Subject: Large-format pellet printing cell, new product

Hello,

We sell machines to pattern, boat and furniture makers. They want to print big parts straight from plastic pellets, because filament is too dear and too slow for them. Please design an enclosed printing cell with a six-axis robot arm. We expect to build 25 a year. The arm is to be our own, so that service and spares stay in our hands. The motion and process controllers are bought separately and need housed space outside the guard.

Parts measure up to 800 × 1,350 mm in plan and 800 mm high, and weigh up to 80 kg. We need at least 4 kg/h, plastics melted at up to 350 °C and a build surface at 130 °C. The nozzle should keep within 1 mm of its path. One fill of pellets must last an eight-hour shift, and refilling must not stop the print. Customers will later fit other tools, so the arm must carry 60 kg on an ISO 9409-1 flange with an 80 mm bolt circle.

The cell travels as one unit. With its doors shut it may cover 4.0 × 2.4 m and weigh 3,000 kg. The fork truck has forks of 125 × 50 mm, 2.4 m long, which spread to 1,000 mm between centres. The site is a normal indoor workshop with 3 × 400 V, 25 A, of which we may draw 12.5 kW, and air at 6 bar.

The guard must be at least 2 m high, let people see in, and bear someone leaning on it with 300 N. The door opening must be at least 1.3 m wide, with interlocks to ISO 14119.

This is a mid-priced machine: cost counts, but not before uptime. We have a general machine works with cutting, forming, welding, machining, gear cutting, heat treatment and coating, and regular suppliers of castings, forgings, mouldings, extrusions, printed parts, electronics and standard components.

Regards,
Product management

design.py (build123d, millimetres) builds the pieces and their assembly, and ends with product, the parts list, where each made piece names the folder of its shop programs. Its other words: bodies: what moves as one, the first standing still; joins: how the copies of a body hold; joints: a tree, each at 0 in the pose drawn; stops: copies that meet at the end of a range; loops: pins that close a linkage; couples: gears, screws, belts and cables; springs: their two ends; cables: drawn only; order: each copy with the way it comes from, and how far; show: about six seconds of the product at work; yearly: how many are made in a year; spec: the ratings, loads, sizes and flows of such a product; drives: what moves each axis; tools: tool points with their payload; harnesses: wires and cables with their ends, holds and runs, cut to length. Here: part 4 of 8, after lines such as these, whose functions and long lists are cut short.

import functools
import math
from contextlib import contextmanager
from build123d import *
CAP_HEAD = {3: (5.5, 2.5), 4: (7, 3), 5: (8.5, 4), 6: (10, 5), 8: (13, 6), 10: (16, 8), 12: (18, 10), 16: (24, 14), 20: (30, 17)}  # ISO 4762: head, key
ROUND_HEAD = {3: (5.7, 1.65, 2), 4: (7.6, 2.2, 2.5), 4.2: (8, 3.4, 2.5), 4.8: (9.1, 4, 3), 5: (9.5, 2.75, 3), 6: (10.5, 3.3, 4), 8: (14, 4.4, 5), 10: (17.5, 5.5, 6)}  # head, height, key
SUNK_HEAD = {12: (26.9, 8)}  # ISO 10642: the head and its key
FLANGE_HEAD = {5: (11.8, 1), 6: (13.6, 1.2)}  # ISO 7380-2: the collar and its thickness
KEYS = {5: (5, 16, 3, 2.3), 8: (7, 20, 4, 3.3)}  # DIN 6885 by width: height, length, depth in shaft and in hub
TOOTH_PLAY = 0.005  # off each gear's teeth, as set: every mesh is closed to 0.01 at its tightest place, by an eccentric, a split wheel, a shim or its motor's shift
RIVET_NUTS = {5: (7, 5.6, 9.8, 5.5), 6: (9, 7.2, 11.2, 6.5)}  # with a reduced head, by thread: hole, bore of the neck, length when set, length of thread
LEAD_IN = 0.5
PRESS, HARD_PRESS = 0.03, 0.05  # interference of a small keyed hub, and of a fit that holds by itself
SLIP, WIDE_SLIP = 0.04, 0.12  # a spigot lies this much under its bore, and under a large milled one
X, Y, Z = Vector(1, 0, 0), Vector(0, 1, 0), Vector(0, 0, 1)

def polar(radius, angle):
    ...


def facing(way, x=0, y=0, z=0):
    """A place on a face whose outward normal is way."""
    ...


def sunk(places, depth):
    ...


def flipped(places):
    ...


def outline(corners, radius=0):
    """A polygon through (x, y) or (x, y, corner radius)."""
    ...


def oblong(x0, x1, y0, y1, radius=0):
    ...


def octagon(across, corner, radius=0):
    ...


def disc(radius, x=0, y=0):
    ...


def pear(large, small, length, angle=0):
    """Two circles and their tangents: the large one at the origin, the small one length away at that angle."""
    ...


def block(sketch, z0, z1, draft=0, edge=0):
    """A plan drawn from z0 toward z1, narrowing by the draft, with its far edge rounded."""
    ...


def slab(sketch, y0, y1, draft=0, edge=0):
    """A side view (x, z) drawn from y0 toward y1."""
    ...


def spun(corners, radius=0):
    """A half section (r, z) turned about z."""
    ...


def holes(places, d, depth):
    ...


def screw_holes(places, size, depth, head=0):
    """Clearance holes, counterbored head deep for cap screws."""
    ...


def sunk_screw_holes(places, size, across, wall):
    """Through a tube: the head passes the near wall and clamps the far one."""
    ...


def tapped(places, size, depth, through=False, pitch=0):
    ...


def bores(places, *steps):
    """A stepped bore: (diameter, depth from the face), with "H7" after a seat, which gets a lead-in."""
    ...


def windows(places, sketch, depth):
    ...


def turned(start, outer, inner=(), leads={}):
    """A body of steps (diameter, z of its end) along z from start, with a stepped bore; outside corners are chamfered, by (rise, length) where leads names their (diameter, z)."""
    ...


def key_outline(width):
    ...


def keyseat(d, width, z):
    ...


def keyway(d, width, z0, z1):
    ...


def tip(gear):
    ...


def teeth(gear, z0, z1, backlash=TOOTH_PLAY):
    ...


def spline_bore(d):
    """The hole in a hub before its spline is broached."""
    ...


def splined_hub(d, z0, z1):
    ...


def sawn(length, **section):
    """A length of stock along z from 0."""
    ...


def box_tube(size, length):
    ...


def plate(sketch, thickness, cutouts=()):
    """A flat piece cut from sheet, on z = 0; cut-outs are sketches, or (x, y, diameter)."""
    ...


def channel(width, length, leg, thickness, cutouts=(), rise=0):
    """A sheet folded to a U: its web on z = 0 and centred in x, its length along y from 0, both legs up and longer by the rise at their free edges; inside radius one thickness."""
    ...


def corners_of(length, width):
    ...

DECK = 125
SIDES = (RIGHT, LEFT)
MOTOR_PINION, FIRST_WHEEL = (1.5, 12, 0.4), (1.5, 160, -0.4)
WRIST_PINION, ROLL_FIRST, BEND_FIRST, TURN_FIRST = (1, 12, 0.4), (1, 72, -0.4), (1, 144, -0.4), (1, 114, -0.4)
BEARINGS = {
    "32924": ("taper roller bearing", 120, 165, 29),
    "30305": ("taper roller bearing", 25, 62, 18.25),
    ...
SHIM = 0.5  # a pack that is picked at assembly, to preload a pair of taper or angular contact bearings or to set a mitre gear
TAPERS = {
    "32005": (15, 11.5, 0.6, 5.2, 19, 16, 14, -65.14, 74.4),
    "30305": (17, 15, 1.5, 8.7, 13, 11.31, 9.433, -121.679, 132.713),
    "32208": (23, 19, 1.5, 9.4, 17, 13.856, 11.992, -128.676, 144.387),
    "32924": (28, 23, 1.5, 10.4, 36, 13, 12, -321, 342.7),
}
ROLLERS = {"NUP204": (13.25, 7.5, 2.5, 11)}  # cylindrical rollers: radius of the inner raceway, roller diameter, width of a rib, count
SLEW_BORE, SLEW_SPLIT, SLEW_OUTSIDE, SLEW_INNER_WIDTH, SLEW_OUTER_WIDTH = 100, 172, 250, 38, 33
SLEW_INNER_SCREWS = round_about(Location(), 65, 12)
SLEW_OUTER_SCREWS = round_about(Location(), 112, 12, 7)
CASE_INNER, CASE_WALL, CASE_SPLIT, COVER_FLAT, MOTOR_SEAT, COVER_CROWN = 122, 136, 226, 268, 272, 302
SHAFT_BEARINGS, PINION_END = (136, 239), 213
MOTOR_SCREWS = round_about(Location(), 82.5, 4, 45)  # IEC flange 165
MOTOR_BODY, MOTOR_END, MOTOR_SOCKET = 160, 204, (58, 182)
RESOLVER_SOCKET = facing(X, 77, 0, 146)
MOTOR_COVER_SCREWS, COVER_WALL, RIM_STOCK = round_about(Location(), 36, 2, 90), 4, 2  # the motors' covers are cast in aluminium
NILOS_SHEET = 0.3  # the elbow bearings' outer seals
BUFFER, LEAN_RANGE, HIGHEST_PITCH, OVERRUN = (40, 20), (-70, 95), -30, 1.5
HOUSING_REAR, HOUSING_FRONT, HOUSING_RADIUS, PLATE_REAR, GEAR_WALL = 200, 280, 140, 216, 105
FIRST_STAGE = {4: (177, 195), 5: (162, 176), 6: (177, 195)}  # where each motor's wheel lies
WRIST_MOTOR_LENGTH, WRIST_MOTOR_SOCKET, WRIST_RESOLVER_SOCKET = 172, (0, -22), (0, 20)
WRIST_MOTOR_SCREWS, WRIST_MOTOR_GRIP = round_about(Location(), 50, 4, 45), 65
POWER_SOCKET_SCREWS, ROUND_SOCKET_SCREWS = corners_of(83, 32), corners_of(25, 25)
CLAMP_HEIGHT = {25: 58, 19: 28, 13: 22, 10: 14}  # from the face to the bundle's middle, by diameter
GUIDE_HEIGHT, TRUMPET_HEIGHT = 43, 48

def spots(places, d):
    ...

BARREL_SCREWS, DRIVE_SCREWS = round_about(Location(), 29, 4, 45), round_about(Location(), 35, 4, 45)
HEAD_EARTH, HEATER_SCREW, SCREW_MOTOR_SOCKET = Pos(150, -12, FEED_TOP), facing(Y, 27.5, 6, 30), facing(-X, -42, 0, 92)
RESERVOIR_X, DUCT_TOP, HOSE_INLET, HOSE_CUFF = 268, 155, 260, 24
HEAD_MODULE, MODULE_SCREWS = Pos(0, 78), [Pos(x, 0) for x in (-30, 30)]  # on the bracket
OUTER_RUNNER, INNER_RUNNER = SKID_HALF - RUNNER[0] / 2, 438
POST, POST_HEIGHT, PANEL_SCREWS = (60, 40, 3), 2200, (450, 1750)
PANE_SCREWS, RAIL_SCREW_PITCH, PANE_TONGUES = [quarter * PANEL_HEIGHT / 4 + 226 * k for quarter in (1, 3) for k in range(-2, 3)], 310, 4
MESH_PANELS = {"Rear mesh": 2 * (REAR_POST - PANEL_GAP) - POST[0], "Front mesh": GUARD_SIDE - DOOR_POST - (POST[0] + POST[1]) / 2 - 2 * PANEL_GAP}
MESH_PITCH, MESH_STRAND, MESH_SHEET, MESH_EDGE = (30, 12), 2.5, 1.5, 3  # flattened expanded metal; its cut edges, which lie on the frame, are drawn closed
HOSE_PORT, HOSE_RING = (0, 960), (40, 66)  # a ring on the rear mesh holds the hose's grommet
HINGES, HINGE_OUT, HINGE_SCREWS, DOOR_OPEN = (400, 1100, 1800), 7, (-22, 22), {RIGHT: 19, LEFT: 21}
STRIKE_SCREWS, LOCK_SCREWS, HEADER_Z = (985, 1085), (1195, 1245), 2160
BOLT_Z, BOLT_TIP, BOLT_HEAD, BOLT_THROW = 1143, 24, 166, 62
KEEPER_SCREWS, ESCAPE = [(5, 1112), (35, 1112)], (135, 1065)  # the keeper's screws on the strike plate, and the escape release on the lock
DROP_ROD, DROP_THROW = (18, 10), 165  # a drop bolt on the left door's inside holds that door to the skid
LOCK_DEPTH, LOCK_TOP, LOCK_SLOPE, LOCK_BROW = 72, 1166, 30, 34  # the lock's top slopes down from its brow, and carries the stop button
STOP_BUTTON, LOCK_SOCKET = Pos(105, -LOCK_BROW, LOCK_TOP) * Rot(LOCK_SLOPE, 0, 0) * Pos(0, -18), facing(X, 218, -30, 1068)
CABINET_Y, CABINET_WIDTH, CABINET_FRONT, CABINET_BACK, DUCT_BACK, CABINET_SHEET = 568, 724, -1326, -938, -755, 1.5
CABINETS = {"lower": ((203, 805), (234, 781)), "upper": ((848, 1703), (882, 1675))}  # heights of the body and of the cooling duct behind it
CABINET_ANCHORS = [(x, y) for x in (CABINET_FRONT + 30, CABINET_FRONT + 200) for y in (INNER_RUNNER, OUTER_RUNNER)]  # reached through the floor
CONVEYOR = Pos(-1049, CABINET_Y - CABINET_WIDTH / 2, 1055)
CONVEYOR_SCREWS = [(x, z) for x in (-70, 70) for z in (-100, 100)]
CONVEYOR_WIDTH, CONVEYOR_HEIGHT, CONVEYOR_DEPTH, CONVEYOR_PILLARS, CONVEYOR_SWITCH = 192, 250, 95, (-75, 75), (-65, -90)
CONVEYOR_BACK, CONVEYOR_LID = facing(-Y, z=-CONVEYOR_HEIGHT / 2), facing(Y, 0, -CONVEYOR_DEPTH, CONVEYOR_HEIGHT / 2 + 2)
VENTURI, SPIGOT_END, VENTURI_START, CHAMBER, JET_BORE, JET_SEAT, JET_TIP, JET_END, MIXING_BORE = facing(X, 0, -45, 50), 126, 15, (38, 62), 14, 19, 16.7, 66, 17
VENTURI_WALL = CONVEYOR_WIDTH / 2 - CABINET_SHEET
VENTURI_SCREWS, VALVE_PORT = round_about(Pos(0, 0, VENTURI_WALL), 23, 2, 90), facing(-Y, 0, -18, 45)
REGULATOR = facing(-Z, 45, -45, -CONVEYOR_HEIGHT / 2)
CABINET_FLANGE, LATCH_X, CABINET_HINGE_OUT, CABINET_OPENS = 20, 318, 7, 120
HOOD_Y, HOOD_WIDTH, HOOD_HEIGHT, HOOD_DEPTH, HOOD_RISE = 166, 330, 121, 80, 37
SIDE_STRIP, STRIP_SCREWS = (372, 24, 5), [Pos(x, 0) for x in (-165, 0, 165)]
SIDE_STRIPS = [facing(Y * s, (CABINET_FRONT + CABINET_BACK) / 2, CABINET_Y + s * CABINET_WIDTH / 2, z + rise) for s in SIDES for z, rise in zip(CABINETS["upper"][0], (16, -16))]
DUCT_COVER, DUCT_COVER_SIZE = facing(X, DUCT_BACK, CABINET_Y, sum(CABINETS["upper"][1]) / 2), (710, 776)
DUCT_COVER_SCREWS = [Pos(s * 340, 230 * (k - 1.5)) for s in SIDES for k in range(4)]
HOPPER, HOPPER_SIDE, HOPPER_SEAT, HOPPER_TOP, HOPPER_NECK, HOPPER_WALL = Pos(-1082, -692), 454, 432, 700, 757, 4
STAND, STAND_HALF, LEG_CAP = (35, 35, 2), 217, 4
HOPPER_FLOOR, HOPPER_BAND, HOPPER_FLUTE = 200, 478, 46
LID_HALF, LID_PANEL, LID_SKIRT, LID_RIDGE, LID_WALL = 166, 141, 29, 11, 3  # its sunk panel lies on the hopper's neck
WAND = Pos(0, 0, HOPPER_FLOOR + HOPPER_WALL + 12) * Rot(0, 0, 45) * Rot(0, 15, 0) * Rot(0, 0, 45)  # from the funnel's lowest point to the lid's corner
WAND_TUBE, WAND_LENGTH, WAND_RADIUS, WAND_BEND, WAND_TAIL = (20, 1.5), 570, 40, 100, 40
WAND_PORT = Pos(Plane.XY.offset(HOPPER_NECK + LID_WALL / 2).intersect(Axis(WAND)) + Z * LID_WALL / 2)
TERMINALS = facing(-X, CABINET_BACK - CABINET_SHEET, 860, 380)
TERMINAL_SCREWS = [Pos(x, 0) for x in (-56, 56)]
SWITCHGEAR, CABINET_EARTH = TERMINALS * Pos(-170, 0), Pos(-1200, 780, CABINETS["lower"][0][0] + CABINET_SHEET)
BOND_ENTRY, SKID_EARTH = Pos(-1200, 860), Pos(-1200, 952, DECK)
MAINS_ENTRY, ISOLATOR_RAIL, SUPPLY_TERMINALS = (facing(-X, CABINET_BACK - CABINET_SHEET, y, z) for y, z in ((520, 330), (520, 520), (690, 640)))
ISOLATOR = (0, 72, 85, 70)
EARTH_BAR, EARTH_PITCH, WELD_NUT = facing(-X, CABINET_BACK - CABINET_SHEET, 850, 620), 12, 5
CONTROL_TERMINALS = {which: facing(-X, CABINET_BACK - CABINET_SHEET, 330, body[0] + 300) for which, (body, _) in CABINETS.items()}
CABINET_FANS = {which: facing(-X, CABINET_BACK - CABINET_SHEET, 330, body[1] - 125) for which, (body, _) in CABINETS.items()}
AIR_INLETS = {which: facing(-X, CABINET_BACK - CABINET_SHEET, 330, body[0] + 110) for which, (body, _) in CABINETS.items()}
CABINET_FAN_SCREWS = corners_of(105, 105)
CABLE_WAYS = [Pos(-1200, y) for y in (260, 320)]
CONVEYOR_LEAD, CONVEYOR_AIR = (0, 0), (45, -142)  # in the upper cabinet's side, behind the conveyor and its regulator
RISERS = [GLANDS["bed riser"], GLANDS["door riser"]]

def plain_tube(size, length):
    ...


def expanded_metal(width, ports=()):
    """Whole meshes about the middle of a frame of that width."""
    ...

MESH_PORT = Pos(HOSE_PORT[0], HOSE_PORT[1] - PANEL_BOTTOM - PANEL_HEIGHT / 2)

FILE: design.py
def make_hose_ring():
    with BuildPart() as part:
        plate(disc(HOSE_RING[1] / 2), MESH_SHEET, [(0, 0, HOSE_RING[0])])
    return part.part


def make_rear_mesh():
    return expanded_metal(MESH_PANELS["Rear mesh"], [MESH_PORT])


def make_front_mesh():
    return expanded_metal(MESH_PANELS["Front mesh"])


def make_lock_plate():
    with BuildPart() as part:
        plate(outline([(32, 1004), (207, 1004), (207, 1262), (-10, 1262), (-10, 1176), (32, 1176)], 6), 5, [(0, z, 5.5) for z in LOCK_SCREWS] + [(x, 1080, 6.6) for x in (85, 185)] + [(*ESCAPE, 14)])
    return part.part


def make_strike_plate():
    with BuildPart() as part:
        plate(outline([(-14, 950), (20, 950), (50, 1000), (50, 1170), (-14, 1170)], 6), 5, [(0, z, 5.5) for z in STRIKE_SCREWS] + [oblong(22, 40, 1066, 1100, 5)])
        tapped([Pos(*at, 5) for at in KEEPER_SCREWS], 5, 5, through=True)
    return part.part


# ---------------------------------------------------------------- cabinets and hopper


def height_of(span):
    return span[1] - span[0]


def standing(x, z, toward=-X):
    return Location(Plane((x, CABINET_Y, z), x_dir=Z.cross(toward), z_dir=toward))


def cabinet_body(which):
    """A fan draws air from the foot of the duct through the filter mat, and blows it back in at the top."""
    span = CABINETS[which][0]
    back = standing(CABINET_BACK, span[0]).inverse()
    inlet = [Pos(*point(back * AIR_INLETS[which])[:2]) * oblong(-65, 65, y - 6, y + 6, 3) for y in range(-48, 49, 16)]
    rails = [CONTROL_TERMINALS[which], *((TERMINALS, SWITCHGEAR, ISOLATOR_RAIL, SUPPLY_TERMINALS, EARTH_BAR) if which == "lower" else ())]
    with BuildPart() as part:
        channel(CABINET_WIDTH, height_of(span), CABINET_BACK - CABINET_FRONT, CABINET_SHEET, inlet + spots([back * CABINET_FANS[which]], 112))
        holes([back * rail * at for rail in rails for at in TERMINAL_SCREWS] + [back * CABINET_FANS[which] * at for at in CABINET_FAN_SCREWS], 3.3, CABINET_SHEET)
        if which == "upper":
            side = lambda points: [back * CONVEYOR * facing(-Y, x, 0, z) for x, z in points]
            screw_holes(side(CONVEYOR_SCREWS), 6, CABINET_SHEET)
            holes(side([CONVEYOR_LEAD, CONVEYOR_AIR]), 20, CABINET_SHEET)
            screw_holes([back * strip * at for strip in SIDE_STRIPS for at in STRIP_SCREWS], 4, CABINET_SHEET)
        else:
            holes([back * MAINS_ENTRY], 25.5, CABINET_SHEET)
    return part.part


def cabinet_front(which):
    """The frame behind the door, which the cam lock reaches behind"""
    half, height = CABINET_WIDTH / 2 - CABINET_SHEET, height_of(CABINETS[which][0]) - 2 * CABINET_SHEET
    with BuildPart() as part:
        plate(oblong(-half, half, 0, height, 3), CABINET_SHEET, [oblong(CABINET_FLANGE - half, half - CABINET_FLANGE, 30, height - 50, 10)])
    return part.part


def latch_seat(which):
    return facing(-Z, LATCH_X, height_of(CABINETS[which][0]) / 2)


def cabinet_duct(which):
    middle = Pos(0, height_of(CABINETS[which][1]) / 2)
    hatch = [middle * oblong(-320, 320, -360, 360, 10), *spots([middle * at for at in DUCT_COVER_SCREWS], 3.3)] if which == "upper" else []
    with BuildPart() as part:
        channel(CABINET_WIDTH - 6, height_of(CABINETS[which][1]), DUCT_BACK - CABINET_BACK, CABINET_SHEET, hatch)
    return part.part


def make_duct_cover():
    with BuildPart() as part:
        x, y = (size / 2 for size in DUCT_COVER_SIZE)
        plate(oblong(-x, x, -y, y, 3), CABINET_SHEET, spots(DUCT_COVER_SCREWS, 5))
    return part.part


def make_side_strip():
    """Inside the upper cabinet's side; the process controller's units hang from its two M6 threads"""
    length, width, thickness = SIDE_STRIP
    with BuildPart() as part:
        plate(oblong(-length / 2, length / 2, -width / 2, width / 2, 3), thickness)
        tapped(sunk(STRIP_SCREWS, -thickness), 4, thickness, through=True)
        tapped([Pos(s * 100, 0, thickness) for s in SIDES], 6, thickness, through=True)
    return part.part


def door_place(which):
    return standing(CABINET_FRONT - 14, CABINETS[which][0][0] + 15, X)


ISOLATOR_HANDLE = facing(-X, CABINET_FRONT - 14, ISOLATOR_RAIL.position.Y, ISOLATOR_RAIL.position.Z)


def cabinet_door(which):
    """Under each hood the pendant's or the network's lead passes a grommet"""
    keyhole = Pos(latch_seat(which).position) * (disc(9.7) & oblong(-10, 10, -8.2, 8.2))
    entries = [(s * HOOD_Y, 80, 20) for s in SIDES] + spots([door_place(which).inverse() * ISOLATOR_HANDLE] * (which == "lower"), 22.5)
    with BuildPart() as part:
        channel(CABINET_WIDTH, height_of(CABINETS[which][0]) - 50, 14, CABINET_SHEET, [keyhole, *entries])
    return part.part


def make_lower_cabinet_body():
    return cabinet_body("lower")


def make_lower_cabinet_front():
    return cabinet_front("lower")


def make_lower_cabinet_duct():
    return cabinet_duct("lower")


def make_lower_cabinet_door():
    return cabinet_door("lower")


def make_upper_cabinet_body():
    return cabinet_body("upper")


def make_upper_cabinet_front():
    return cabinet_front("upper")


def make_upper_cabinet_duct():
    return cabinet_duct("upper")


def make_upper_cabinet_door():
    return cabinet_door("upper")


def cabinet_lid(width, depth, cutouts=()):
    with BuildPart() as part:
        plate(oblong(-depth, -CABINET_SHEET, CABINET_SHEET - width / 2, width / 2 - CABINET_SHEET, 3), CABINET_SHEET, cutouts)
    return part.part


def make_cabinet_lid():
    return cabinet_lid(CABINET_WIDTH, CABINET_BACK - CABINET_FRONT)


def make_cabinet_deck():
    return cabinet_lid(CABINET_WIDTH, CABINET_BACK - CABINET_FRONT, spots([Pos(-CABINET_BACK, -CABINET_Y) * at for at in CABLE_WAYS], 40))


def make_cabinet_floor():
    local = Pos(-CABINET_BACK, -CABINET_Y)
    entries = spots([local * at for at in (*RISERS, BOND_ENTRY, *(Pos(*at) for at in CABINET_ANCHORS))], 20)
    entries += spots([local * at for at in CABLE_WAYS], 40) + spots([local * CABINET_EARTH], 8)
    return cabinet_lid(CABINET_WIDTH, CABINET_BACK - CABINET_FRONT, entries)


def make_duct_lid():
    return cabinet_lid(CABINET_WIDTH - 6, DUCT_BACK - CABINET_BACK, [oblong(-160, -25, 20 * k - 4, 20 * k + 4, 3) for k in range(-16, 17)])  # the warm air leaves by the slots


def plinth(corners, openings):
    with BuildPart() as part:
        plate(outline(corners), 5, [oblong(x - 42, x + 42, z0, z1, 5) for x, z0, z1 in openings])
    return part.part


def make_plinth_side():
    (body, _), (duct, _) = CABINETS["lower"]
    return plinth([(CABINET_FRONT, DECK), (DUCT_BACK, DECK), (DUCT_BACK, duct), (CABINET_BACK, duct), (CABINET_BACK, body), (CABINET_FRONT, body)], [(-1200, 152, 196), (-850, 152, 196)])


def make_stacking_side():
    ((_, low), (_, low_duct)), ((high, _), (high_duct, _)) = CABINETS.values()
    corners = [(CABINET_FRONT, low), (CABINET_BACK, low), (CABINET_BACK, low_duct), (DUCT_BACK, low_duct), (DUCT_BACK, high_duct), (CABINET_BACK, high_duct), (CABINET_BACK, high), (CABINET_FRONT, high)]
    return plinth(corners, [(x, low + 7, high - 7) for x in (-1180, -915)])


def make_plinth_back():
    with BuildPart() as part:
        plate(oblong(5, CABINET_WIDTH - 5, 0, 100), 5, [oblong(20, CABINET_WIDTH - 20, 15, 85, 5)])
    return part.part


def make_plinth_bar():
    with BuildPart() as part:
        box_tube(POST, CABINET_WIDTH - 10)
        sunk_screw_holes([facing(-Y, 0, -20, y - CABINET_Y + CABINET_WIDTH / 2 - 5) for y in (INNER_RUNNER, OUTER_RUNNER)], 10, POST[1], POST[2])
    return part.part


def make_lifting_ear():
    with BuildPart() as part:
        half = (CABINET_BACK - CABINET_FRONT) / 2
        plate(outline([(-half, 0), (half, 0), (half, 12), (half - 32, 40, 10), (32 - half, 40, 10), (-half, 12)]), 5, [(s * (half - 48), 20, 27) for s in SIDES])
    return part.part


def make_connector_hood():
    with BuildPart() as part:
        channel(HOOD_WIDTH, HOOD_HEIGHT, HOOD_DEPTH, CABINET_SHEET, rise=HOOD_RISE)
    return part.part


def make_hood_roof():
    with BuildPart() as part:
        plate(oblong(-HOOD_WIDTH / 2, HOOD_WIDTH / 2, 0, math.floor(math.hypot(HOOD_DEPTH - 2 * CABINET_SHEET, HOOD_RISE))), CABINET_SHEET)
    return part.part


def make_conveyor():
    """The back and sides of the conveyor's box."""
    back, depth = CONVEYOR_BACK.inverse(), CONVEYOR_DEPTH - 2 * CABINET_SHEET - 0.5
    across = lambda place, s: back * VENTURI * place * facing(Z * s, z=s * CONVEYOR_WIDTH / 2)
    with BuildPart() as part:
        channel(CONVEYOR_WIDTH, CONVEYOR_HEIGHT, depth, CABINET_SHEET, spots([back * Pos(x, 0, z) for x, z in CONVEYOR_SCREWS], 8) + spots([back * Pos(CONVEYOR_LEAD[0], 0, CONVEYOR_LEAD[1])], 28))
        holes([across(Location(), -1)], 30, CABINET_SHEET)
        holes([across(Location(), 1)], 36.5, CABINET_SHEET)
        screw_holes([across(at * Pos(0, 0, -VENTURI_WALL), 1) for at in VENTURI_SCREWS], 4, CABINET_SHEET)
    return part.part


def conveyor_end(cutouts=()):
    with BuildPart() as part:
        plate(oblong(-VENTURI_WALL, VENTURI_WALL, CABINET_SHEET - CONVEYOR_DEPTH + 0.5, -CABINET_SHEET, 2), CABINET_SHEET, cutouts)
    return part.part


def make_conveyor_top():
    return conveyor_end()


def make_conveyor_floor():
    return conveyor_end(spots([REGULATOR], 16.5))


def make_conveyor_lid():
    lid = CONVEYOR_LID.inverse()
    with BuildPart() as part:
        channel(CONVEYOR_WIDTH + 4, CONVEYOR_HEIGHT + 4, 13, CABINET_SHEET, spots([lid * Pos(x, 0) for x in CONVEYOR_PILLARS], 7) + spots([lid * Pos(CONVEYOR_SWITCH[0], 0, CONVEYOR_SWITCH[1])], 16.3))
    return part.part


def make_lid_pillar():
    length = CONVEYOR_DEPTH - 2 * CABINET_SHEET
    with BuildPart() as part:
        sawn(length, type="round", d=12)
        tapped([Pos(0, 0, length)], 6, 13)
    return part.part


def make_venturi():
    """The jet pump's chamber and mixing bore, in one with the outlet's spigot."""
    with BuildPart() as part:
        turned(VENTURI_START, [(36, VENTURI_WALL - 8), (56, VENTURI_WALL), (36, SPIGOT_END - 19), (20, SPIGOT_END)], [(JET_SEAT, CHAMBER[1]), (MIXING_BORE, SPIGOT_END)])
        tapped(VENTURI_SCREWS, 4, 8, through=True)
        tapped([VALVE_PORT], 12, 12, through=True, pitch=1.5)
    return part.part


def make_jet_tube():
    """From the inlet's spigot into the venturi, where retaining compound holds and seals it."""
    with BuildPart() as part:
        turned(0, [(d, SPIGOT_END + z) for d, z in ((20, VENTURI_START), (JET_SEAT - SLIP, CHAMBER[0]), (JET_TIP, JET_END))], [(JET_BORE, SPIGOT_END + JET_END)])
    return part.part


@functools.cache
def hopper_skin():
    def section(across, corner, z):
        return Pos(0, 0, z) * octagon(across, corner)

    def fluted(across, z):
        half = across / 2
        return Pos(0, 0, z) * (oblong(-half, half, -half, half) - [at * disc(HOPPER_FLUTE + 18) for at in corners_of(across + 32, across + 32)])

    with BuildPart() as part:
        loft([section(110, 20, HOPPER_FLOOR), section(HOPPER_SIDE - 4, 58, 378), section(HOPPER_SIDE, 58, HOPPER_SEAT)], ruled=True)
        loft([section(HOPPER_SIDE, 16, HOPPER_SEAT), section(HOPPER_SIDE - 2, 16, HOPPER_BAND)], ruled=True)
        loft([fluted(HOPPER_SIDE - 2, HOPPER_BAND), fluted(HOPPER_SIDE - 10, HOPPER_TOP)], ruled=True)
        loft([section(294, 24, HOPPER_TOP), section(292, 24, HOPPER_NECK)], ruled=True)
        shoulder = part.faces().filter_by(Plane.XY).filter_by_position(Axis.Z, HOPPER_TOP - 1, HOPPER_TOP + 1)[0]
        fillet(shoulder.inner_wires()[0].edges(), 10)
        fillet(part.faces().sort_by(Axis.Z)[-1].edges(), 6)
    return part.part


def make_hopper():
    mouth = oblong(-128, 128, -128, 128, 24)
    with BuildPart() as part:
        add(hopper_skin())
        offset(amount=-HOPPER_WALL, mode=Mode.SUBTRACT)
        windows([Pos(0, 0, HOPPER_NECK)], mouth, HOPPER_WALL)
    return part.part


@functools.cache
def hopper_lid_skin():
    with BuildPart() as part:
        add(block(oblong(-LID_HALF, LID_HALF, -LID_HALF, LID_HALF, 40), -LID_SKIRT, LID_RIDGE, 3, 6))
        add(block(oblong(-LID_PANEL, LID_PANEL, -LID_PANEL, LID_PANEL, 24), LID_RIDGE, LID_WALL, 20, 3), mode=Mode.SUBTRACT)
        fillet(part.faces().sort_by(Axis.Z)[-1].inner_wires()[0].edges(), 5)
    return part.part


@functools.cache
def hopper_lid_shell():
    return offset(hopper_lid_skin(), -LID_WALL, openings=hopper_lid_skin().faces().sort_by(Axis.Z)[0])


def make_hopper_lid():
    shell = hopper_lid_shell()
    with BuildPart() as part:
        add(shell)
        bores([Pos(0, 0, -HOPPER_NECK) * WAND_PORT], (30, LID_WALL))
        holes([Pos(x, 104, LID_WALL) for x in range(-105, -30, 14)], 8, LID_WALL)  # the conveying air comes in here
    return part.part


def make_suction_wand():
    d, wall = WAND_TUBE
    with BuildPart() as part:
        with BuildLine(Plane.XZ) as path:
            Line((0, 0), (0, WAND_LENGTH))
            elbow = JernArc((0, WAND_LENGTH), (0, 1), WAND_RADIUS, -WAND_BEND)
            PolarLine(elbow @ 1, WAND_TAIL, 90 - WAND_BEND)
        with BuildSketch():
            Circle(d / 2)
            Circle(d / 2 - wall, mode=Mode.SUBTRACT)
        sweep(path=path.line)
    return part.part


def make_stand_leg():
    return plain_tube(STAND, HOPPER_SEAT - LEG_CAP - DECK)


def make_stand_rail():
    with BuildPart() as part:
        box_tube(STAND, 2 * STAND_HALF - STAND[0])
        sunk_screw_holes([facing(Y, 0, STAND[1] / 2, STAND_HALF - STAND[0] / 2)], 10, STAND[1], STAND[2])
    return part.part


# ---------------------------------------------------------------- bought parts


def screw(kind, size, length):
    """ISO 4762 cap screws, ISO 7380 button heads, plain or with a collar, and pan-head tapping screws."""
    with BuildPart() as part:
        if kind == "ISO4762":
            (head, key), height = CAP_HEAD[size], size
            top = [(head / 2, 0.9 * height), (0.44 * head, height)]
        else:
            head, height, key = ROUND_HEAD[size]
            top = [(head / 2, 0.25 * height), (0.4 * head, 0.7 * height), (0.25 * head, height)]
        point = [(0.4, -length), (size / 2, 0.8 * size - length)] if kind == "TAPPING" else [(size / 2 - 0.6, -length), (size / 2, 0.6 - length)]
        add(spun([(0, -length), *point, (size / 2, 0), (head / 2, 0), *top, (0, height)]))
        if kind == "ISO7380-2":
            add(block(disc(FLANGE_HEAD[size][0] / 2), 0, FLANGE_HEAD[size][1]))
        with BuildSketch(Plane.XY.offset(height)):
            RegularPolygon(key / 2, 6, major_radius=False)
        extrude(amount=-0.55 * height, mode=Mode.SUBTRACT)
    return part.part


def countersunk_screw(size, length):
    head, key = SUNK_HEAD[size]
    with BuildPart() as part:
        add(spun([(0, -length), (0.4 * size, -length), (size / 2, size / 10 - length), (size / 2, (size - head) / 2), (head / 2, 0), (0, 0)]))
        with BuildSketch():
            RegularPolygon(key / 2, 6, major_radius=False)
        extrude(amount=-0.35 * size, mode=Mode.SUBTRACT)
    return part.part


def set_screw(size, length):
    with BuildPart() as part:
        add(Pos(0, 0, -length) * dowel(size, length))
        with BuildSketch():
            RegularPolygon(size / 4, 6, major_radius=False)
        extrude(amount=-0.6 * size, mode=Mode.SUBTRACT)
    return part.part


def make_pane_screw():
    return screw("TAPPING", 4.8, 13) + block(disc(8), 0, 1.2)


def dowel(d, length):
    return spun([(0, 0), (0.4 * d, 0), (d / 2, d / 10), (d / 2, length - d / 10), (0.4 * d, length), (0, length)])


def spring_pin(d, length):
    """Coiled, as it sits in its hole."""
    return spun([(0.25 * d, 0), (0.44 * d, 0), (d / 2, 0.2 * d), (d / 2, length - 0.2 * d), (0.44 * d, length), (0.25 * d, length)])


def make_diamond_pin():
    """Its two lands let the holes' distance be 0.15 off."""
    with BuildPart() as part:
        add([dowel(8.02, 10), dowel(8 - SLIP, 20)])
        add([block(outline([(s * 0.4, -4.1), (s * 3.1, 0), (s * 0.4, 4.1), (s * 5, 4.1), (s * 5, -4.1)]), 9.5, 20) for s in SIDES], mode=Mode.SUBTRACT)
    return part.part


def ring(bore, outside, width):
    return spun([(bore / 2, 0), (outside / 2, 0), (outside / 2, width), (bore / 2, width)])


def nut(size, across, height):
    with BuildPart() as part:
        with BuildSketch():
            RegularPolygon(across / 2, 6, major_radius=False)
            Circle(size / 2, mode=Mode.SUBTRACT)
        extrude(amount=height)
    return part.part


def rivet_nut(size):
    """As set, without the collar that folds up behind the wall"""
    hole, neck, length, thread = RIVET_NUTS[size]
    return spun([(neck / 2, 0), (hole / 2 + LEAD_IN, 0), (hole / 2, -LEAD_IN), (hole / 2, -length), (size / 2, -length), (size / 2, thread - length), (neck / 2, thread - length)])


def o_ring(bore, cord):
    with BuildPart() as part:
        Torus((bore + cord) / 2, cord / 2)
    return part.part


def grommet(hole, bore, sheet):
    r, lip = hole / 2, hole / 2 + 2
    return spun([(bore / 2, 2), (lip, 2), (lip, 0), (r, 0), (r, -sheet), (r + 1.2, -sheet), (r + 1.2, -sheet - 0.8), (r, -sheet - 2), (bore / 2, -sheet - 2)])


def make_wand_grommet():
    """Drawn as the slanting wand pushes it aside."""
    return grommet(30, 10, LID_WALL) - WAND_PORT.inverse() * WAND * block(disc(WAND_TUBE[0] / 2), 0, WAND_LENGTH + 20)


def make_nilos_ring():
    cup = TAPERS["32208"][1] - BEARINGS["32208"][3]
    return spun([(20.05, 0), (38, 0), (38, cup + 0.05), (38.5, cup + 0.05), (38.5, NILOS_SHEET), (20.05, NILOS_SHEET)])


def make_sealing_cap():
    return spun([(0, 0), (35, 0), (35, 7), (33, 7), (33, 2), (0, 2)])


def ball_rows(number):
    """Pitch radius, ball radius and the rows' heights."""
    kind, bore, outside, width = BEARINGS[number]
    rows = (0.27, 0.73) if {"paired", "double", "spherical"} & set(kind.split()) else (0.5,)
    return (bore + outside) / 4, min(0.14 * (outside - bore), 0.38 * width / len(rows)), [row * width for row in rows]


def outer_ring(number):
    _, _, outside, width = BEARINGS[number]
    if number in ROLLERS:
        race, rib = sum(ROLLERS[number][:2]), ROLLERS[number][2]
        return spun([(race - 1.5, 0), (outside / 2, 0, 0.5), (outside / 2, width, 0.5), (race - 1.5, width), (race - 1.5, width - rib), (race, width - rib), (race, rib), (race - 1.5, rib)])
    if number in TAPERS:
        _, cup, corner, _, _, angle, _, apex, _ = TAPERS[number]
        slope = math.tan(math.radians(angle))
        return spun([(0.04 - apex * slope, 0), (outside / 2, 0, corner), (outside / 2, cup), (0.04 + (cup - apex) * slope, cup)])
    pitch, ball, rows = ball_rows(number)
    with BuildPart() as part:
        add(spun([(pitch + 0.65 * ball, 0), (outside / 2, 0, 0.5), (outside / 2, width, 0.5), (pitch + 0.65 * ball, width)]))
        with Locations(*((0, 0, z) for z in rows)):
            Torus(pitch, ball + 0.04, mode=Mode.SUBTRACT)
        if BEARINGS[number][0].startswith("sealed"):
            add([Pos(0, 0, z) * ring(2 * pitch - 1.2 * ball, 2 * pitch + 1.4 * ball, 1) for z in (0.2, width - 1.2)])
    return part.part


def inner_ring(number):
    """With its balls or rollers."""
    _, bore, outside, width = BEARINGS[number]
    if number in ROLLERS:
        race, roller, rib, count = ROLLERS[number]
        with BuildPart() as part:
            add(spun([(bore / 2, 0, 0.5), (race + 1.5, 0), (race + 1.5, rib), (race, rib), (race, width - rib), (race + 1.5, width - rib), (race + 1.5, width), (bore / 2, width, 0.5)]))
            with Locations((0, 0, width / 2)), PolarLocations(race + roller / 2 - 0.04, count, 9):
                Cylinder(roller / 2, width - 2 * rib - 0.08)
        return part.part
    if number in TAPERS:
        return taper_cone(bore, outside, width, *TAPERS[number])
    pitch, ball, rows = ball_rows(number)
    with BuildPart() as part:
        add(spun([(bore / 2, 0, 0.5), (pitch - 0.65 * ball, 0), (pitch - 0.65 * ball, width), (bore / 2, width, 0.5)]))
        with Locations(*((0, 0, z) for z in rows)), PolarLocations(pitch, min(round(1.9 * pitch / ball), 20), 9):
            Sphere(ball)
    return part.part


def taper_cone(bore, outside, width, cone, _, corner, roller, count, angle, lean, apex, distance):
    half, length = math.radians(angle - lean), 0.68 * cone
    low, high = width - 0.87 * cone, width - 0.19 * cone
    r_low, r_high = ((z - apex) * math.tan(math.radians(lean) - half) + 0.05 for z in (low, high))
    cage, flare = (bore + outside) / 4 + 0.2 * roller, 0.41 * cone * math.tan(math.radians(lean))
    with BuildPart() as part:
        with Locations((0, 0, (low + high) / 2)):
            Cone(cage - flare, cage + flare, 0.82 * cone)
            Cone(cage - flare - 0.12 * roller, cage + flare - 0.12 * roller, 0.82 * cone, mode=Mode.SUBTRACT)
        with Locations(*(Rot(0, 0, 360 * k / count) * Pos(0, 0, apex) * Rot(0, lean, 0) * Pos(0, 0, distance) for k in range(count))):
            Cone((distance - length / 2) * math.tan(half), (distance + length / 2) * math.tan(half), length)
        small_rib, large_rib = r_low + 0.12 * roller, r_high + 0.35 * roller
        add(spun([(bore / 2, width - cone), (small_rib, width - cone), (small_rib, low), (r_low, low), (r_high, high), (large_rib, high), (large_rib, width), (bore / 2, width, corner)]))
    return part.part


def lip_seal(bore, outside, width):
    r, big = bore / 2, outside / 2
    return spun([(r + 1, 0), (big, 0), (big, width), (big - 2, width), (big - 2, 2), (r + 3, 2), (r + 3, width - 1), (r + 1, width - 1), (r, width - 2), (r, width - 3), (r + 1, width - 4.5)])


def make_dust_seal():
    """Drawn free: it is stretched 3% on the forearm tube, and the arm housing's front face bends its lip back by 1.5."""
    return spun([(63, 3), (77, 3), (82, -1.5), (84, -1.5), (84, 1), (68, 15), (63, 15)])


def parallel_key(width):
    return block(key_outline(width), 0, KEYS[width][0])


def circlip(inside, outside, thickness):
    with BuildPart() as part:
        add(ring(inside, outside, thickness))
        add(block(oblong(0, outside, -1.5, 1.5), 0, thickness), mode=Mode.SUBTRACT)
    return part.part


def make_slew_inner_ring():
    with BuildPart() as part:
        add(ring(SLEW_BORE, SLEW_SPLIT - SLIP, SLEW_INNER_WIDTH))
        screw_holes(flipped(SLEW_INNER_SCREWS), 12, SLEW_INNER_WIDTH)
    return part.part


def make_slew_outer_ring():
    with BuildPart() as part:
        add(ring(SLEW_SPLIT + SLIP, SLEW_OUTSIDE, SLEW_OUTER_WIDTH))
        screw_holes(sunk(SLEW_OUTER_SCREWS, -SLEW_OUTER_WIDTH), 10, SLEW_OUTER_WIDTH, 10.5)
    return part.part


def make_main_motor():
    """Stator, brake and resolver in their housing."""
    with BuildPart() as part:
        add([block(oblong(-71, 71, -71, 71, 14), 0, 14), block(disc(65 - SLIP / 2), 0, -3.5), block(octagon(142, 40, 4), 14, MOTOR_BODY), block(disc(50), MOTOR_BODY, MOTOR_END)])
        add([facing(X, 45, 0, MOTOR_SOCKET[1]) * block(disc(12), 0, MOTOR_SOCKET[0] - 45), RESOLVER_SOCKET * block(disc(6), 0, -8)])
        bores([facing(-Z, z=-3.5)], (30.1, 28), (43, 29), (86, 128), (30.1, 136), (92, 152), (30.1, 186))
        screw_holes(sunk(MOTOR_SCREWS, -14), 10, 14)
        holes(sunk(MOTOR_COVER_SCREWS, -MOTOR_END), 5, 10)
    return part.part


def rotor(steps, gear, z0, z1):
    """Magnet drum, brake disc and resolver rotor on a shaft that ends in its pinion."""
    with BuildPart() as part:
        turned(z0, [(tip(gear), z1), *steps])
        teeth(gear, z0, z1)
    return part.part


def make_main_rotor():
    return rotor([(30, 26), (85, 123), (30, 134), (90, 147), (30, 180)], MOTOR_PINION, PINION_END - 1 - MOTOR_SEAT, SHAFT_BEARINGS[1] - 2 - MOTOR_SEAT)


def make_wrist_motor():
    with BuildPart() as part:
        add([block(oblong(-45, 45, -45, 45, 14), 0, WRIST_MOTOR_LENGTH, edge=2), block(disc(35 - SLIP / 2), 0, -3)])
        bores([facing(-Z, z=-3)], (16.1, 16), (57, 118), (16.1, 124), (60, 136), (16.1, 158))
        screw_holes(sunk(WRIST_MOTOR_SCREWS, -WRIST_MOTOR_LENGTH), 6, WRIST_MOTOR_LENGTH, WRIST_MOTOR_LENGTH - WRIST_MOTOR_GRIP)
        holes([Pos(0, 0, WRIST_MOTOR_LENGTH)], 5, 11)
        add([Pos(*at, WRIST_MOTOR_LENGTH) * block(oblong(-x, x, -y, y), 0, -10) for at, x, y in ((WRIST_MOTOR_SOCKET, 9.3, 5), (WRIST_RESOLVER_SOCKET, 5.2, 4))], mode=Mode.SUBTRACT)
    return part.part


def wrist_rotor(axis):
    z0, z1 = FIRST_STAGE[axis]
    return rotor([(16, 14), (56, 114), (16, 122), (58, 132), (16, 153)], WRIST_PINION, z0 + 1 - PLATE_REAR, z1 + 1 - PLATE_REAR)


def mitre_gear(mitre, outside=0, recess=()):
    """Straight teeth on a 45 degree cone whose apex is the origin, one of them on +x; their heels may be turned down to an outside diameter, and the face recessed."""
    module, count, bore, key, hub, front, seat = mitre
    radius, inside, back = module * count / 2, (bore - PRESS if key else spline_bore(bore)) / 2, seat - SHIM
    base = math.asin(math.sin(math.pi / 4) * math.cos(math.radians(20)))

    def involute(cone):
        roll = math.acos(min(math.cos(cone) / math.cos(base), 1))
        return roll / math.sin(base) - math.atan(math.tan(roll) / math.sin(base))

    def on_heel(height, side=0):
        r, z = radius + height * module / math.sqrt(2), radius - height * module / math.sqrt(2)
        half = (math.pi / 2 - TOOTH_PLAY / module) / count + involute(math.pi / 4) - involute(math.atan2(r, z))
        return Vector(*polar(r, side * math.degrees(half)), z)

    heights = (-1.6, -0.6, -0.3, 0, 0.3, 0.65, 1)
    tooth, root = [on_heel(height, side) for side in SIDES for height in heights[::-side]], on_heel(-1.25)
    toe = (front + 0.8) / root.Z
    with BuildPart() as part:
        add(spun([(inside, front), (toe * root.X - (toe * root.Z - front), front), (toe * root.X, toe * root.Z), (root.X, root.Z), (root.X - 1.5, root.Z + 1.5), (hub / 2, root.Z + 1.5), (hub / 2, back), (inside, back)]))
        one = Solid.make_loft([Wire.make_polygon([p * (k * radius / p.dot(Vector(0.5, 0, 0.5))) for p in tooth]) for k in (toe + 0.02, 0.99)], ruled=True)
        add([Rot(0, 0, 360 * k / count) * one for k in range(count)])
        if outside:
            add(ring(outside, 2 * outside, back), mode=Mode.SUBTRACT)
        if key:
            keyway(bore, key, 0, back)
        else:
            splined_hub(bore, 0, back)
            bores([Pos(0, 0, back)], (bore + 0.2, 1))
        if recess:
            bores([facing(-Z, z=front)], recess)
    return part.part


def flanged_bush(flange):
    return spun([(7.53, -0.95), (flange / 2, -0.95), (flange / 2, -0.05), (11, -0.05), (11, 0), (8.5, 0), (8.5, 16), (7.53, 16)])


def make_tube_insert():
    half, inside = STAND[0] / 2, STAND[0] / 2 - STAND[2]
    return block(oblong(-half, half, -half, half, 3), 0, LEG_CAP) + block(oblong(-inside, inside, -inside, inside, 1), 0, -12)


def make_rod_end():
    with BuildPart() as part:
        add([slab(disc(21), -7.5, 7.5), slab(disc(11), -10.5, 10.5), block(disc(8), 15, 66)])
        holes([facing(Y, y=11)], 16, 22)
    return part.part

def make_buffer():
    return spun([(0, -10), (4, -10), (4, 0), (BUFFER[0] / 2, 0), (BUFFER[0] / 2, BUFFER[1], 3), (0, BUFFER[1])])


def make_oil_plug():
    with BuildPart() as part:
        add(spun([(0, -12), (8, -12), (8, 0), (13, 0), (13, 11), (12, 12), (0, 12)]))
        with BuildSketch(Plane.XY.offset(12)):
            RegularPolygon(4, 6, major_radius=False)
        extrude(amount=-7, mode=Mode.SUBTRACT)
    return part.part


def make_flush_plug():
    with BuildPart() as part:
        add(block(disc(6), 0, -10))
        with BuildSketch():
            RegularPolygon(3, 6, major_radius=False)
        extrude(amount=-5, mode=Mode.SUBTRACT)
    return part.part


def make_screw_motor():
    with BuildPart() as part:
        add([block(oblong(-31, 31, -31, 31, 4), 0, 8), block(disc(25 - SLIP / 2), 0, -3), block(octagon(60, 18, 2), 8, 130), SCREW_MOTOR_SOCKET * block(disc(8.5), 0, -13)])
        bores([facing(-Z, z=-3)], (15.1, 30))
        screw_holes(sunk(DRIVE_SCREWS, -8), 5, 8)
    return part.part


def make_screw_motor_shaft():
    with BuildPart() as part:
        turned(-30, [(15, 26)])
        keyseat(15, 5, -19)
    return part.part


def make_band_heater():
    with BuildPart() as part:
        add([ring(36, 46, 60), block(oblong(-32, -21, -9, 9, 2), 10, 50), block(oblong(21, 32, -6, 6, 2), 4, 56)])
        add(block(oblong(0, 34, -1, 1), 0, 60), mode=Mode.SUBTRACT)
        bores([HEATER_SCREW], (4.5, 6), (4, 12))
    return part.part


def fan(size, depth, screw_places):
    half = size / 2
    with BuildPart() as part:
        add(block(oblong(-half, half, -half, half, 4), 0, -depth))
        holes([Location()], size - 4, depth)
        add([block(disc(15), -1, -depth), block(oblong(1 - half, half - 1, -2, 2), 2 - depth, -depth)])
        add([Rot(0, 0, 360 * k / 7) * Pos(0, 0, -7) * Rot(30, 0, 0) * block(oblong(12, half - 4, -9, 9), -0.5, 0.5) for k in range(7)])
        holes(screw_places, 4, depth)
    return part.part


def make_level_sensor():
    return slab(oblong(-9, 9, 221, 271, 4), 38, 46, edge=2)


def make_heater_mat():
    return block(oblong(-400, 400, -700, 700, 20), 0, -2)


def make_bed_insulation():
    with BuildPart() as part:  # aramid needle felt
        plate(oblong(-400, 400, -700, 660, 20), 20)
    return part.part


def make_hinge_post_leaf():
    with BuildPart() as part:
        add([block(disc(6.5), s * 14, s * 35) for s in SIDES] + [block(disc(3), -35, 35), block(oblong(-30, -7.5, 3, HINGE_OUT), -35, 35)])
        add([block(oblong(-8, 0, 3, HINGE_OUT), s * 14, s * 35) for s in SIDES])
        screw_holes([facing(-Y, -18, 3, z) for z in HINGE_SCREWS], 5, 4)
    return part.part


def make_hinge_door_leaf():
    with BuildPart() as part:
        add([block(disc(6.5), -13.95, 13.95), block(oblong(7.5, 25, 3, HINGE_OUT), -35, 35), block(oblong(0, 8, 3, HINGE_OUT), -13.95, 13.95)])
        holes([Pos(0, 0, 14)], 6.1, 28)
        screw_holes([facing(-Y, 15, 3, z) for z in HINGE_SCREWS], 5, 4)
    return part.part


def make_door_lock():
    with BuildPart() as part:
        add(facing(X, 35) * block(outline([(0, 1008), (0, LOCK_TOP), (-LOCK_BROW, LOCK_TOP, 12), (-LOCK_DEPTH, LOCK_TOP - (LOCK_DEPTH - LOCK_BROW) * math.tan(math.radians(LOCK_SLOPE)), 12), (-LOCK_DEPTH, 1008)]), 0, 170))
        chamfer([edge for edge in part.edges() if edge.bounding_box().size.X < 1 and edge.center().Y < -1 and edge.center().Z > 1010], 9)
        add([LOCK_SOCKET * Pos(0, 16 * k, -14) * ring(9, 15, 4) for k in range(3)] + [LOCK_SOCKET * block(disc(6), 0, -14)])
        holes([facing(Y, x, 0, 1080) for x in (85, 185)], 6, 12)
        holes([facing(Y, ESCAPE[0], 0, ESCAPE[1])], 12, 14)
        add([slab(oblong(30, BOLT_HEAD, BOLT_Z - 15.05, BOLT_Z + 15.05), -0.95, -11.05), slab(oblong(BOLT_HEAD - BOLT_THROW, BOLT_HEAD + 8, BOLT_Z - 17.05, 1170), -0.95, -11.05)], mode=Mode.SUBTRACT)
    return part.part


def make_lock_bolt():
    """Slid by its lug into the keeper, which it can enter only with both doors shut. The guard channels close only while the coil in its tip reads the keeper's code and the solenoid holds it."""
    return slab(outline([(BOLT_TIP, BOLT_Z - 15, 4), (BOLT_HEAD, BOLT_Z - 15), (BOLT_HEAD, BOLT_Z - 17), (BOLT_HEAD + 8, BOLT_Z - 17), (BOLT_HEAD + 8, BOLT_Z + 45, 3), (BOLT_HEAD, BOLT_Z + 45, 3), (BOLT_HEAD, BOLT_Z + 15), (BOLT_TIP, BOLT_Z + 15, 4)]), -1, -11)


def make_lock_keeper():
    """On the right door, with the coded transponder in its floor. A padlock through its hole keeps the bolt out, and so the drives off, while someone is inside."""
    with BuildPart() as part:
        add([block(oblong(-12, 48, BOLT_Z - 21, BOLT_Z + 21, 2), 0, 18, edge=1.5), block(oblong(-12, 48, 1104, BOLT_Z, 2), 0, 6)])
        add(block(oblong(-8, 48, BOLT_Z - 17, BOLT_Z + 17), 0, 12.5), mode=Mode.SUBTRACT)
        holes([facing(Y, 34, BOLT_Z + 21, 7), Pos(34, BOLT_Z + 5, 18)], 9, 6)
        screw_holes([Pos(*at, 6) for at in KEEPER_SCREWS], 5, 6)
    return part.part


def make_escape_release():
    """A lever that lies along the door. Pressed down from inside the cell, it opens both guard channels and lets the bolt spring back, whatever the solenoid does."""
    with BuildPart() as part:
        add([block(disc(6), -12, 48), block(disc(15), 44, 66, edge=3), block(pear(11, 8, 125), 52, 64, edge=3)])
    return part.part


def make_drop_bolt_guide():
    x, y = DROP_ROD
    with BuildPart() as part:
        add([slab(oblong(-10, x + 10, 40, 530, 4), 0, 3), *(block(oblong(x - 9, x + 9, 2, y + 9), z, z + 25) for z in (80, 115 + DROP_THROW))])
        holes([Pos(x, y, 530)], 12.1, 490)
        holes([facing(Y, 0, 3, z) for z in PANE_SCREWS[:3]], 5.3, 3)
    return part.part


def make_drop_bolt_rod():
    x, y = DROP_ROD
    return block(disc(6, x, y), 480, 0, edge=2) + slab(disc(5, x, 110 + DROP_THROW), y, y + 40, edge=2)


def make_stop_button():
    return spun([(0, 0), (9, 0), (9, 25), (16, 29), (16, 38, 5), (0, 40)])


def make_solenoid_valve():
    """Its outlet is a stud, which is set with thread sealant; the coil lies beside the body."""
    with BuildPart() as part:
        add([block(disc(6), -7, 4), block(oblong(-14, 14, -14, 14, 2), 4, 38), block(disc(7), 38, 52), block(oblong(-15, 15, -54, -14, 3), 6, 36)])
        holes([facing(-Z, z=-7)], 6, 22)
        holes([Pos(0, 0, 52)], 8, 14)
    return part.part


def make_air_regulator():
    """It hangs on its outlet's bulkhead thread, with the knob down."""
    with BuildPart() as part:
        add([block(disc(6.5), -20, -9), block(disc(8), -9, 0), block(disc(15), 0, 35, edge=2), block(disc(9), 35, 65, edge=2), facing(-Y, 0, -12, 17) * block(disc(7), 0, 10)])
        holes([facing(-Z, z=-20), facing(-Y, 0, -22, 17)], 8, 14)
    return part.part


def make_conveyor_switch():
    with BuildPart() as part:
        add([block(disc(9), 0, 4), block(oblong(-2.5, 2.5, -8, 8, 2), 4, 11, edge=1), block(disc(8), 0, -9), block(disc(7), -9, -28)])
    return part.part


def cabinet_hinge(side):
    """The half on the cabinet (1) or on its door (-1); their leaves meet at 120 degrees."""
    ends, middle = [(10, 30), (-30, -10)], [(-9.95, 9.95)]
    own, other = (ends, [(-10, 10)]) if side > 0 else (middle, [(9.95, 30), (-30, -9.95)])
    with BuildPart() as part:
        add(block(outline([(0, 0), polar(14, 90 - CABINET_OPENS * side), (12 * side, CABINET_HINGE_OUT), (0, CABINET_HINGE_OUT)]), -30, 30))
        add([block(disc(6.1), *span) for span in other], mode=Mode.SUBTRACT)
        add([block(disc(6), *span) for span in own])
        add(block(disc(3 if side > 0 else 3.05), -30, 30), mode=Mode.ADD if side > 0 else Mode.SUBTRACT)
    return part.part


def make_cam_lock_barrel():
    with BuildPart() as part:
        add([block(disc(11.5), 0, 2.5, edge=1), block(disc(9.5) & oblong(-10, 10, -8, 8), 0, -16)])
        holes([Pos(0, 0, 2.5)], 13.1, 18.5)
    return part.part


def make_cam_lock_plug():
    with BuildPart() as part:
        add([block(disc(6.5), -17, 2.5), block(oblong(-8, 35, -8, 8, 6), -18.05, -16.05)])
        add(block(oblong(-4, 4, -1, 1), -12, 2.5), mode=Mode.SUBTRACT)
    return part.part


def make_hose_cuff():
    return ring(20, 26, HOSE_CUFF) + Pos(0, 0, 3) * ring(25, 27.4, 9) + slab(oblong(13.1, 21, 3, 12, 2), -9, 9)


def make_mounting_rail():
    with BuildPart() as part:
        add([block(oblong(-62, 62, -13.5, 13.5), 0, 7.5), block(oblong(-62, 62, -17.5, 17.5), 6.5, 7.5)])
        add(block(oblong(-62, 62, -12.5, 12.5), 1, 7.5), mode=Mode.SUBTRACT)
        holes(sunk(TERMINAL_SCREWS, -1), 4.5, 1)
    return part.part


def rail_unit(x, width, height, depth):
    """A housing whose claws reach behind the lips of a 35 rail."""
    with BuildPart() as part:
        add(block(oblong(x - width / 2, x + width / 2, -height / 2, height / 2), 5, depth, edge=2))
        add([block(oblong(-70, 70, -half, half), z0, z1) for half, z0, z1 in ((16.9, 5, 6.5), (17.5, 6.5, 7.5))], mode=Mode.SUBTRACT)
    return part.part


def make_main_isolator():
    """Its shaft reaches into the handle on the shut door."""
    return rail_unit(*ISOLATOR) + block(oblong(-3, 3, -3, 3), ISOLATOR[3] - 1, CABINET_BACK - CABINET_FRONT + 8)


def make_isolator_handle():
    with BuildPart() as part:
        add([block(oblong(-33, 33, -33, 33, 5), 0, 8), block(disc(27), 8, 16), block(oblong(-6, 6, -30, 30, 3), 16, 36, edge=2), block(disc(11), 0, -12)])
        add(block(oblong(-4, 4, -4, 4), 0, -12), mode=Mode.SUBTRACT)
        holes([facing(X, 6, 18, 26)], 8, 12)
    return part.part


def make_cabinet_fan():
    with BuildPart() as part:
        add([block(oblong(-60, 60, -60, 60, 6), 0, 4), block(disc(59), 0, 38)])
        holes([Pos(0, 0, 38)], 112, 38)
        add([block(disc(22), 4, 38), block(oblong(-58, 58, -2, 2), 36, 38), block(oblong(-2, 2, -58, 58), 36, 38), *(Pos(0, 0, 36) * ring(d, d + 4, 2) for d in (58, 76, 94))])
        add([Rot(0, 0, 360 * k / 7) * Pos(37, 0, 18) * Rot(30, 0, 0) * block(oblong(-19, 16, -13, 13), -0.6, 0.6) for k in range(7)])
        screw_holes(sunk(CABINET_FAN_SCREWS, -4), 4, 4)
    return part.part


def door_gasket(which):
    """As the shut door squeezes it against the front frame."""
    half, height = CABINET_WIDTH / 2 - 4, height_of(CABINETS[which][0]) - 52
    return block(oblong(-half, half, 2, height, 8) - oblong(12 - half, half - 12, 14, height - 12, 3), CABINET_SHEET, 14.5)


def make_head_module():
    with BuildPart() as part:
        add([block(oblong(-35, 35, -8, 8, 3), 0, 3), block(oblong(-24, 24, -20, 20, 2), 0, 20)])
        screw_holes(sunk(MODULE_SCREWS, -3), 4, 3)
    return part.part


def cable_clamp(d):
    """Rubber-lined, on an M8 stud; the bundle runs along x."""
    height = CLAMP_HEIGHT[d]
    with BuildPart() as part:
        add([block(disc(4), -10, 0), facing(X, -8, 0, height) * block(disc(d / 2 + 3), 0, 16), block(oblong(-8, 8, -2.5, 2.5), height, height + d / 2 + 9)])
        with BuildSketch():
            RegularPolygon(6.5, 6, major_radius=False)
        extrude(amount=height - d / 2)
        holes([facing(X, 8, 0, height)], d, 16)
    return part.part


def make_guide_ring():
    with BuildPart() as part:
        add([block(disc(4), -10, 0), block(disc(7), 0, GUIDE_HEIGHT - 19)])
        add(facing(X, z=GUIDE_HEIGHT) * spun([(19, -40, 2), (24, -40, 2), (24, 40, 2), (19, 40, 2), (11, 0, 120)]))
    return part.part


def make_trumpet():
    """Clamps the conduit, and rounds its bend as the flange turns."""
    with BuildPart() as part:
        add([block(disc(4), -10, 0), block(disc(7), 0, TRUMPET_HEIGHT - 10)])
        add(facing(-X, z=TRUMPET_HEIGHT) * spun([(7, -8), (14, -8), (14, 4), (44, 28), (44, 40), (7, 40, 34)]))
    return part.part


def make_tie_mount():
    with BuildPart() as part:
        add([block(oblong(-7, 7, -7, 7, 1), 0, 1.2), block(oblong(-4, 4, -3, 3), 1.2, 4)])
        add(block(oblong(-2, 2, -3, 3), 1.2, 2.8), mode=Mode.SUBTRACT)
    return part.part


def gland(d, thread=16):
    r = thread / 2
    with BuildPart() as part:
        add(spun([(0, -8), (r, -8), (r, 6), (r + 2.5, 6), (r + 2.5, 25, 5), (0, 25)]))
        with BuildSketch():
            RegularPolygon(r + 1.5, 6, major_radius=False)
        extrude(amount=3.5)
        holes([Pos(0, 0, 25)], d, 33)
    return part.part


def make_power_socket():
    with BuildPart() as part:
        add([block(oblong(-46.5, 46.5, -21.5, 21.5, 4), 0, -5), block(oblong(-36.5, 36.5, -18, 18, 4), 0, 30), block(oblong(-29, 29, -14, 14, 2), -5, -16)])
        add([block(oblong(-33.5, 33.5, -15, 15, 2), 16, 30), *(Pos(6 * i, 7 * j) * block(disc(1.5), 8, 16) for i in range(-3, 4) for j in (-1, 0, 1))], mode=Mode.SUBTRACT)
        holes(POWER_SOCKET_SCREWS, 3, 5)
    return part.part


def make_round_socket():
    with BuildPart() as part:
        add([block(oblong(-16, 16, -16, 16, 3), 0, -5), block(disc(11.5), 0, 22), block(disc(9), -5, -12)])
        add([block(disc(9.5), 21, 22), Pos(0, 0, 10) * ring(17, 19, 11)], mode=Mode.SUBTRACT)
        holes(ROUND_SOCKET_SCREWS, 3, 5)
    return part.part


def terminal_rail(pitch):
    with BuildPart() as part:
        add([block(oblong(-62, 62, -17.5, 17.5), 0, 7.5), block(oblong(-48, 48, -22, 22), 7.5, 38, edge=3)])
        holes([Pos(x, y, 38) for x in range(pitch - 48, 48, pitch) for y in (-10, 10)], 4, 6)
        bores(sunk(TERMINAL_SCREWS, -7.5), (9, 4.5), (4.5, 7.5))
    return part.part


def make_earth_bar():
    clamps = [EARTH_PITCH * (k - 2.5) for k in range(6)]
    with BuildPart() as part:
        add([block(oblong(-62, 62, -6, 6, 2), 0, 3), block(oblong(-38, 38, -6, 6), 3, 22)])
        holes([facing(Y, x, 6, 12) for x in clamps], 5, 10)
        holes([Pos(x, 0, 22) for x in clamps], 5, 4)
        holes(sunk(TERMINAL_SCREWS, -3), 4.5, 3)
    return part.part


# ---------------------------------------------------------------- assembly, in the order of work

PLACES, BODIES, JOINS, JOINTS, COUPLES, DRIVES, ORDER = {}, {"cell": []}, [], [], [], [], []
LOOPS, SPRINGS, STOPS, HOLDS, EARTHS, BENCHES = [], [], [], {}, {}, [ORDER]


def way(place, local=Z):
    return (place * Pos(local)).position - place.position


def numbers(vector):
    return [round(v, 5) for v in vector]


def point(place, x=0, y=0, z=0):
    return [round(v, 2) for v in (place * Pos(x, y, z)).position]


def step(names, moves):
    """A step of the order; the moves lead from the copies' place outward."""
    moves = [moves] if isinstance(moves, Vector) else moves
    entry = {"put": names}
    if len(moves) > 1:
        entry["path"] = [numbers(move) for move in moves]
    elif moves:
        entry.update({"from": numbers(moves[0].normalized()), "travel": round(moves[0].length)})
    BENCHES[-1].append(entry)
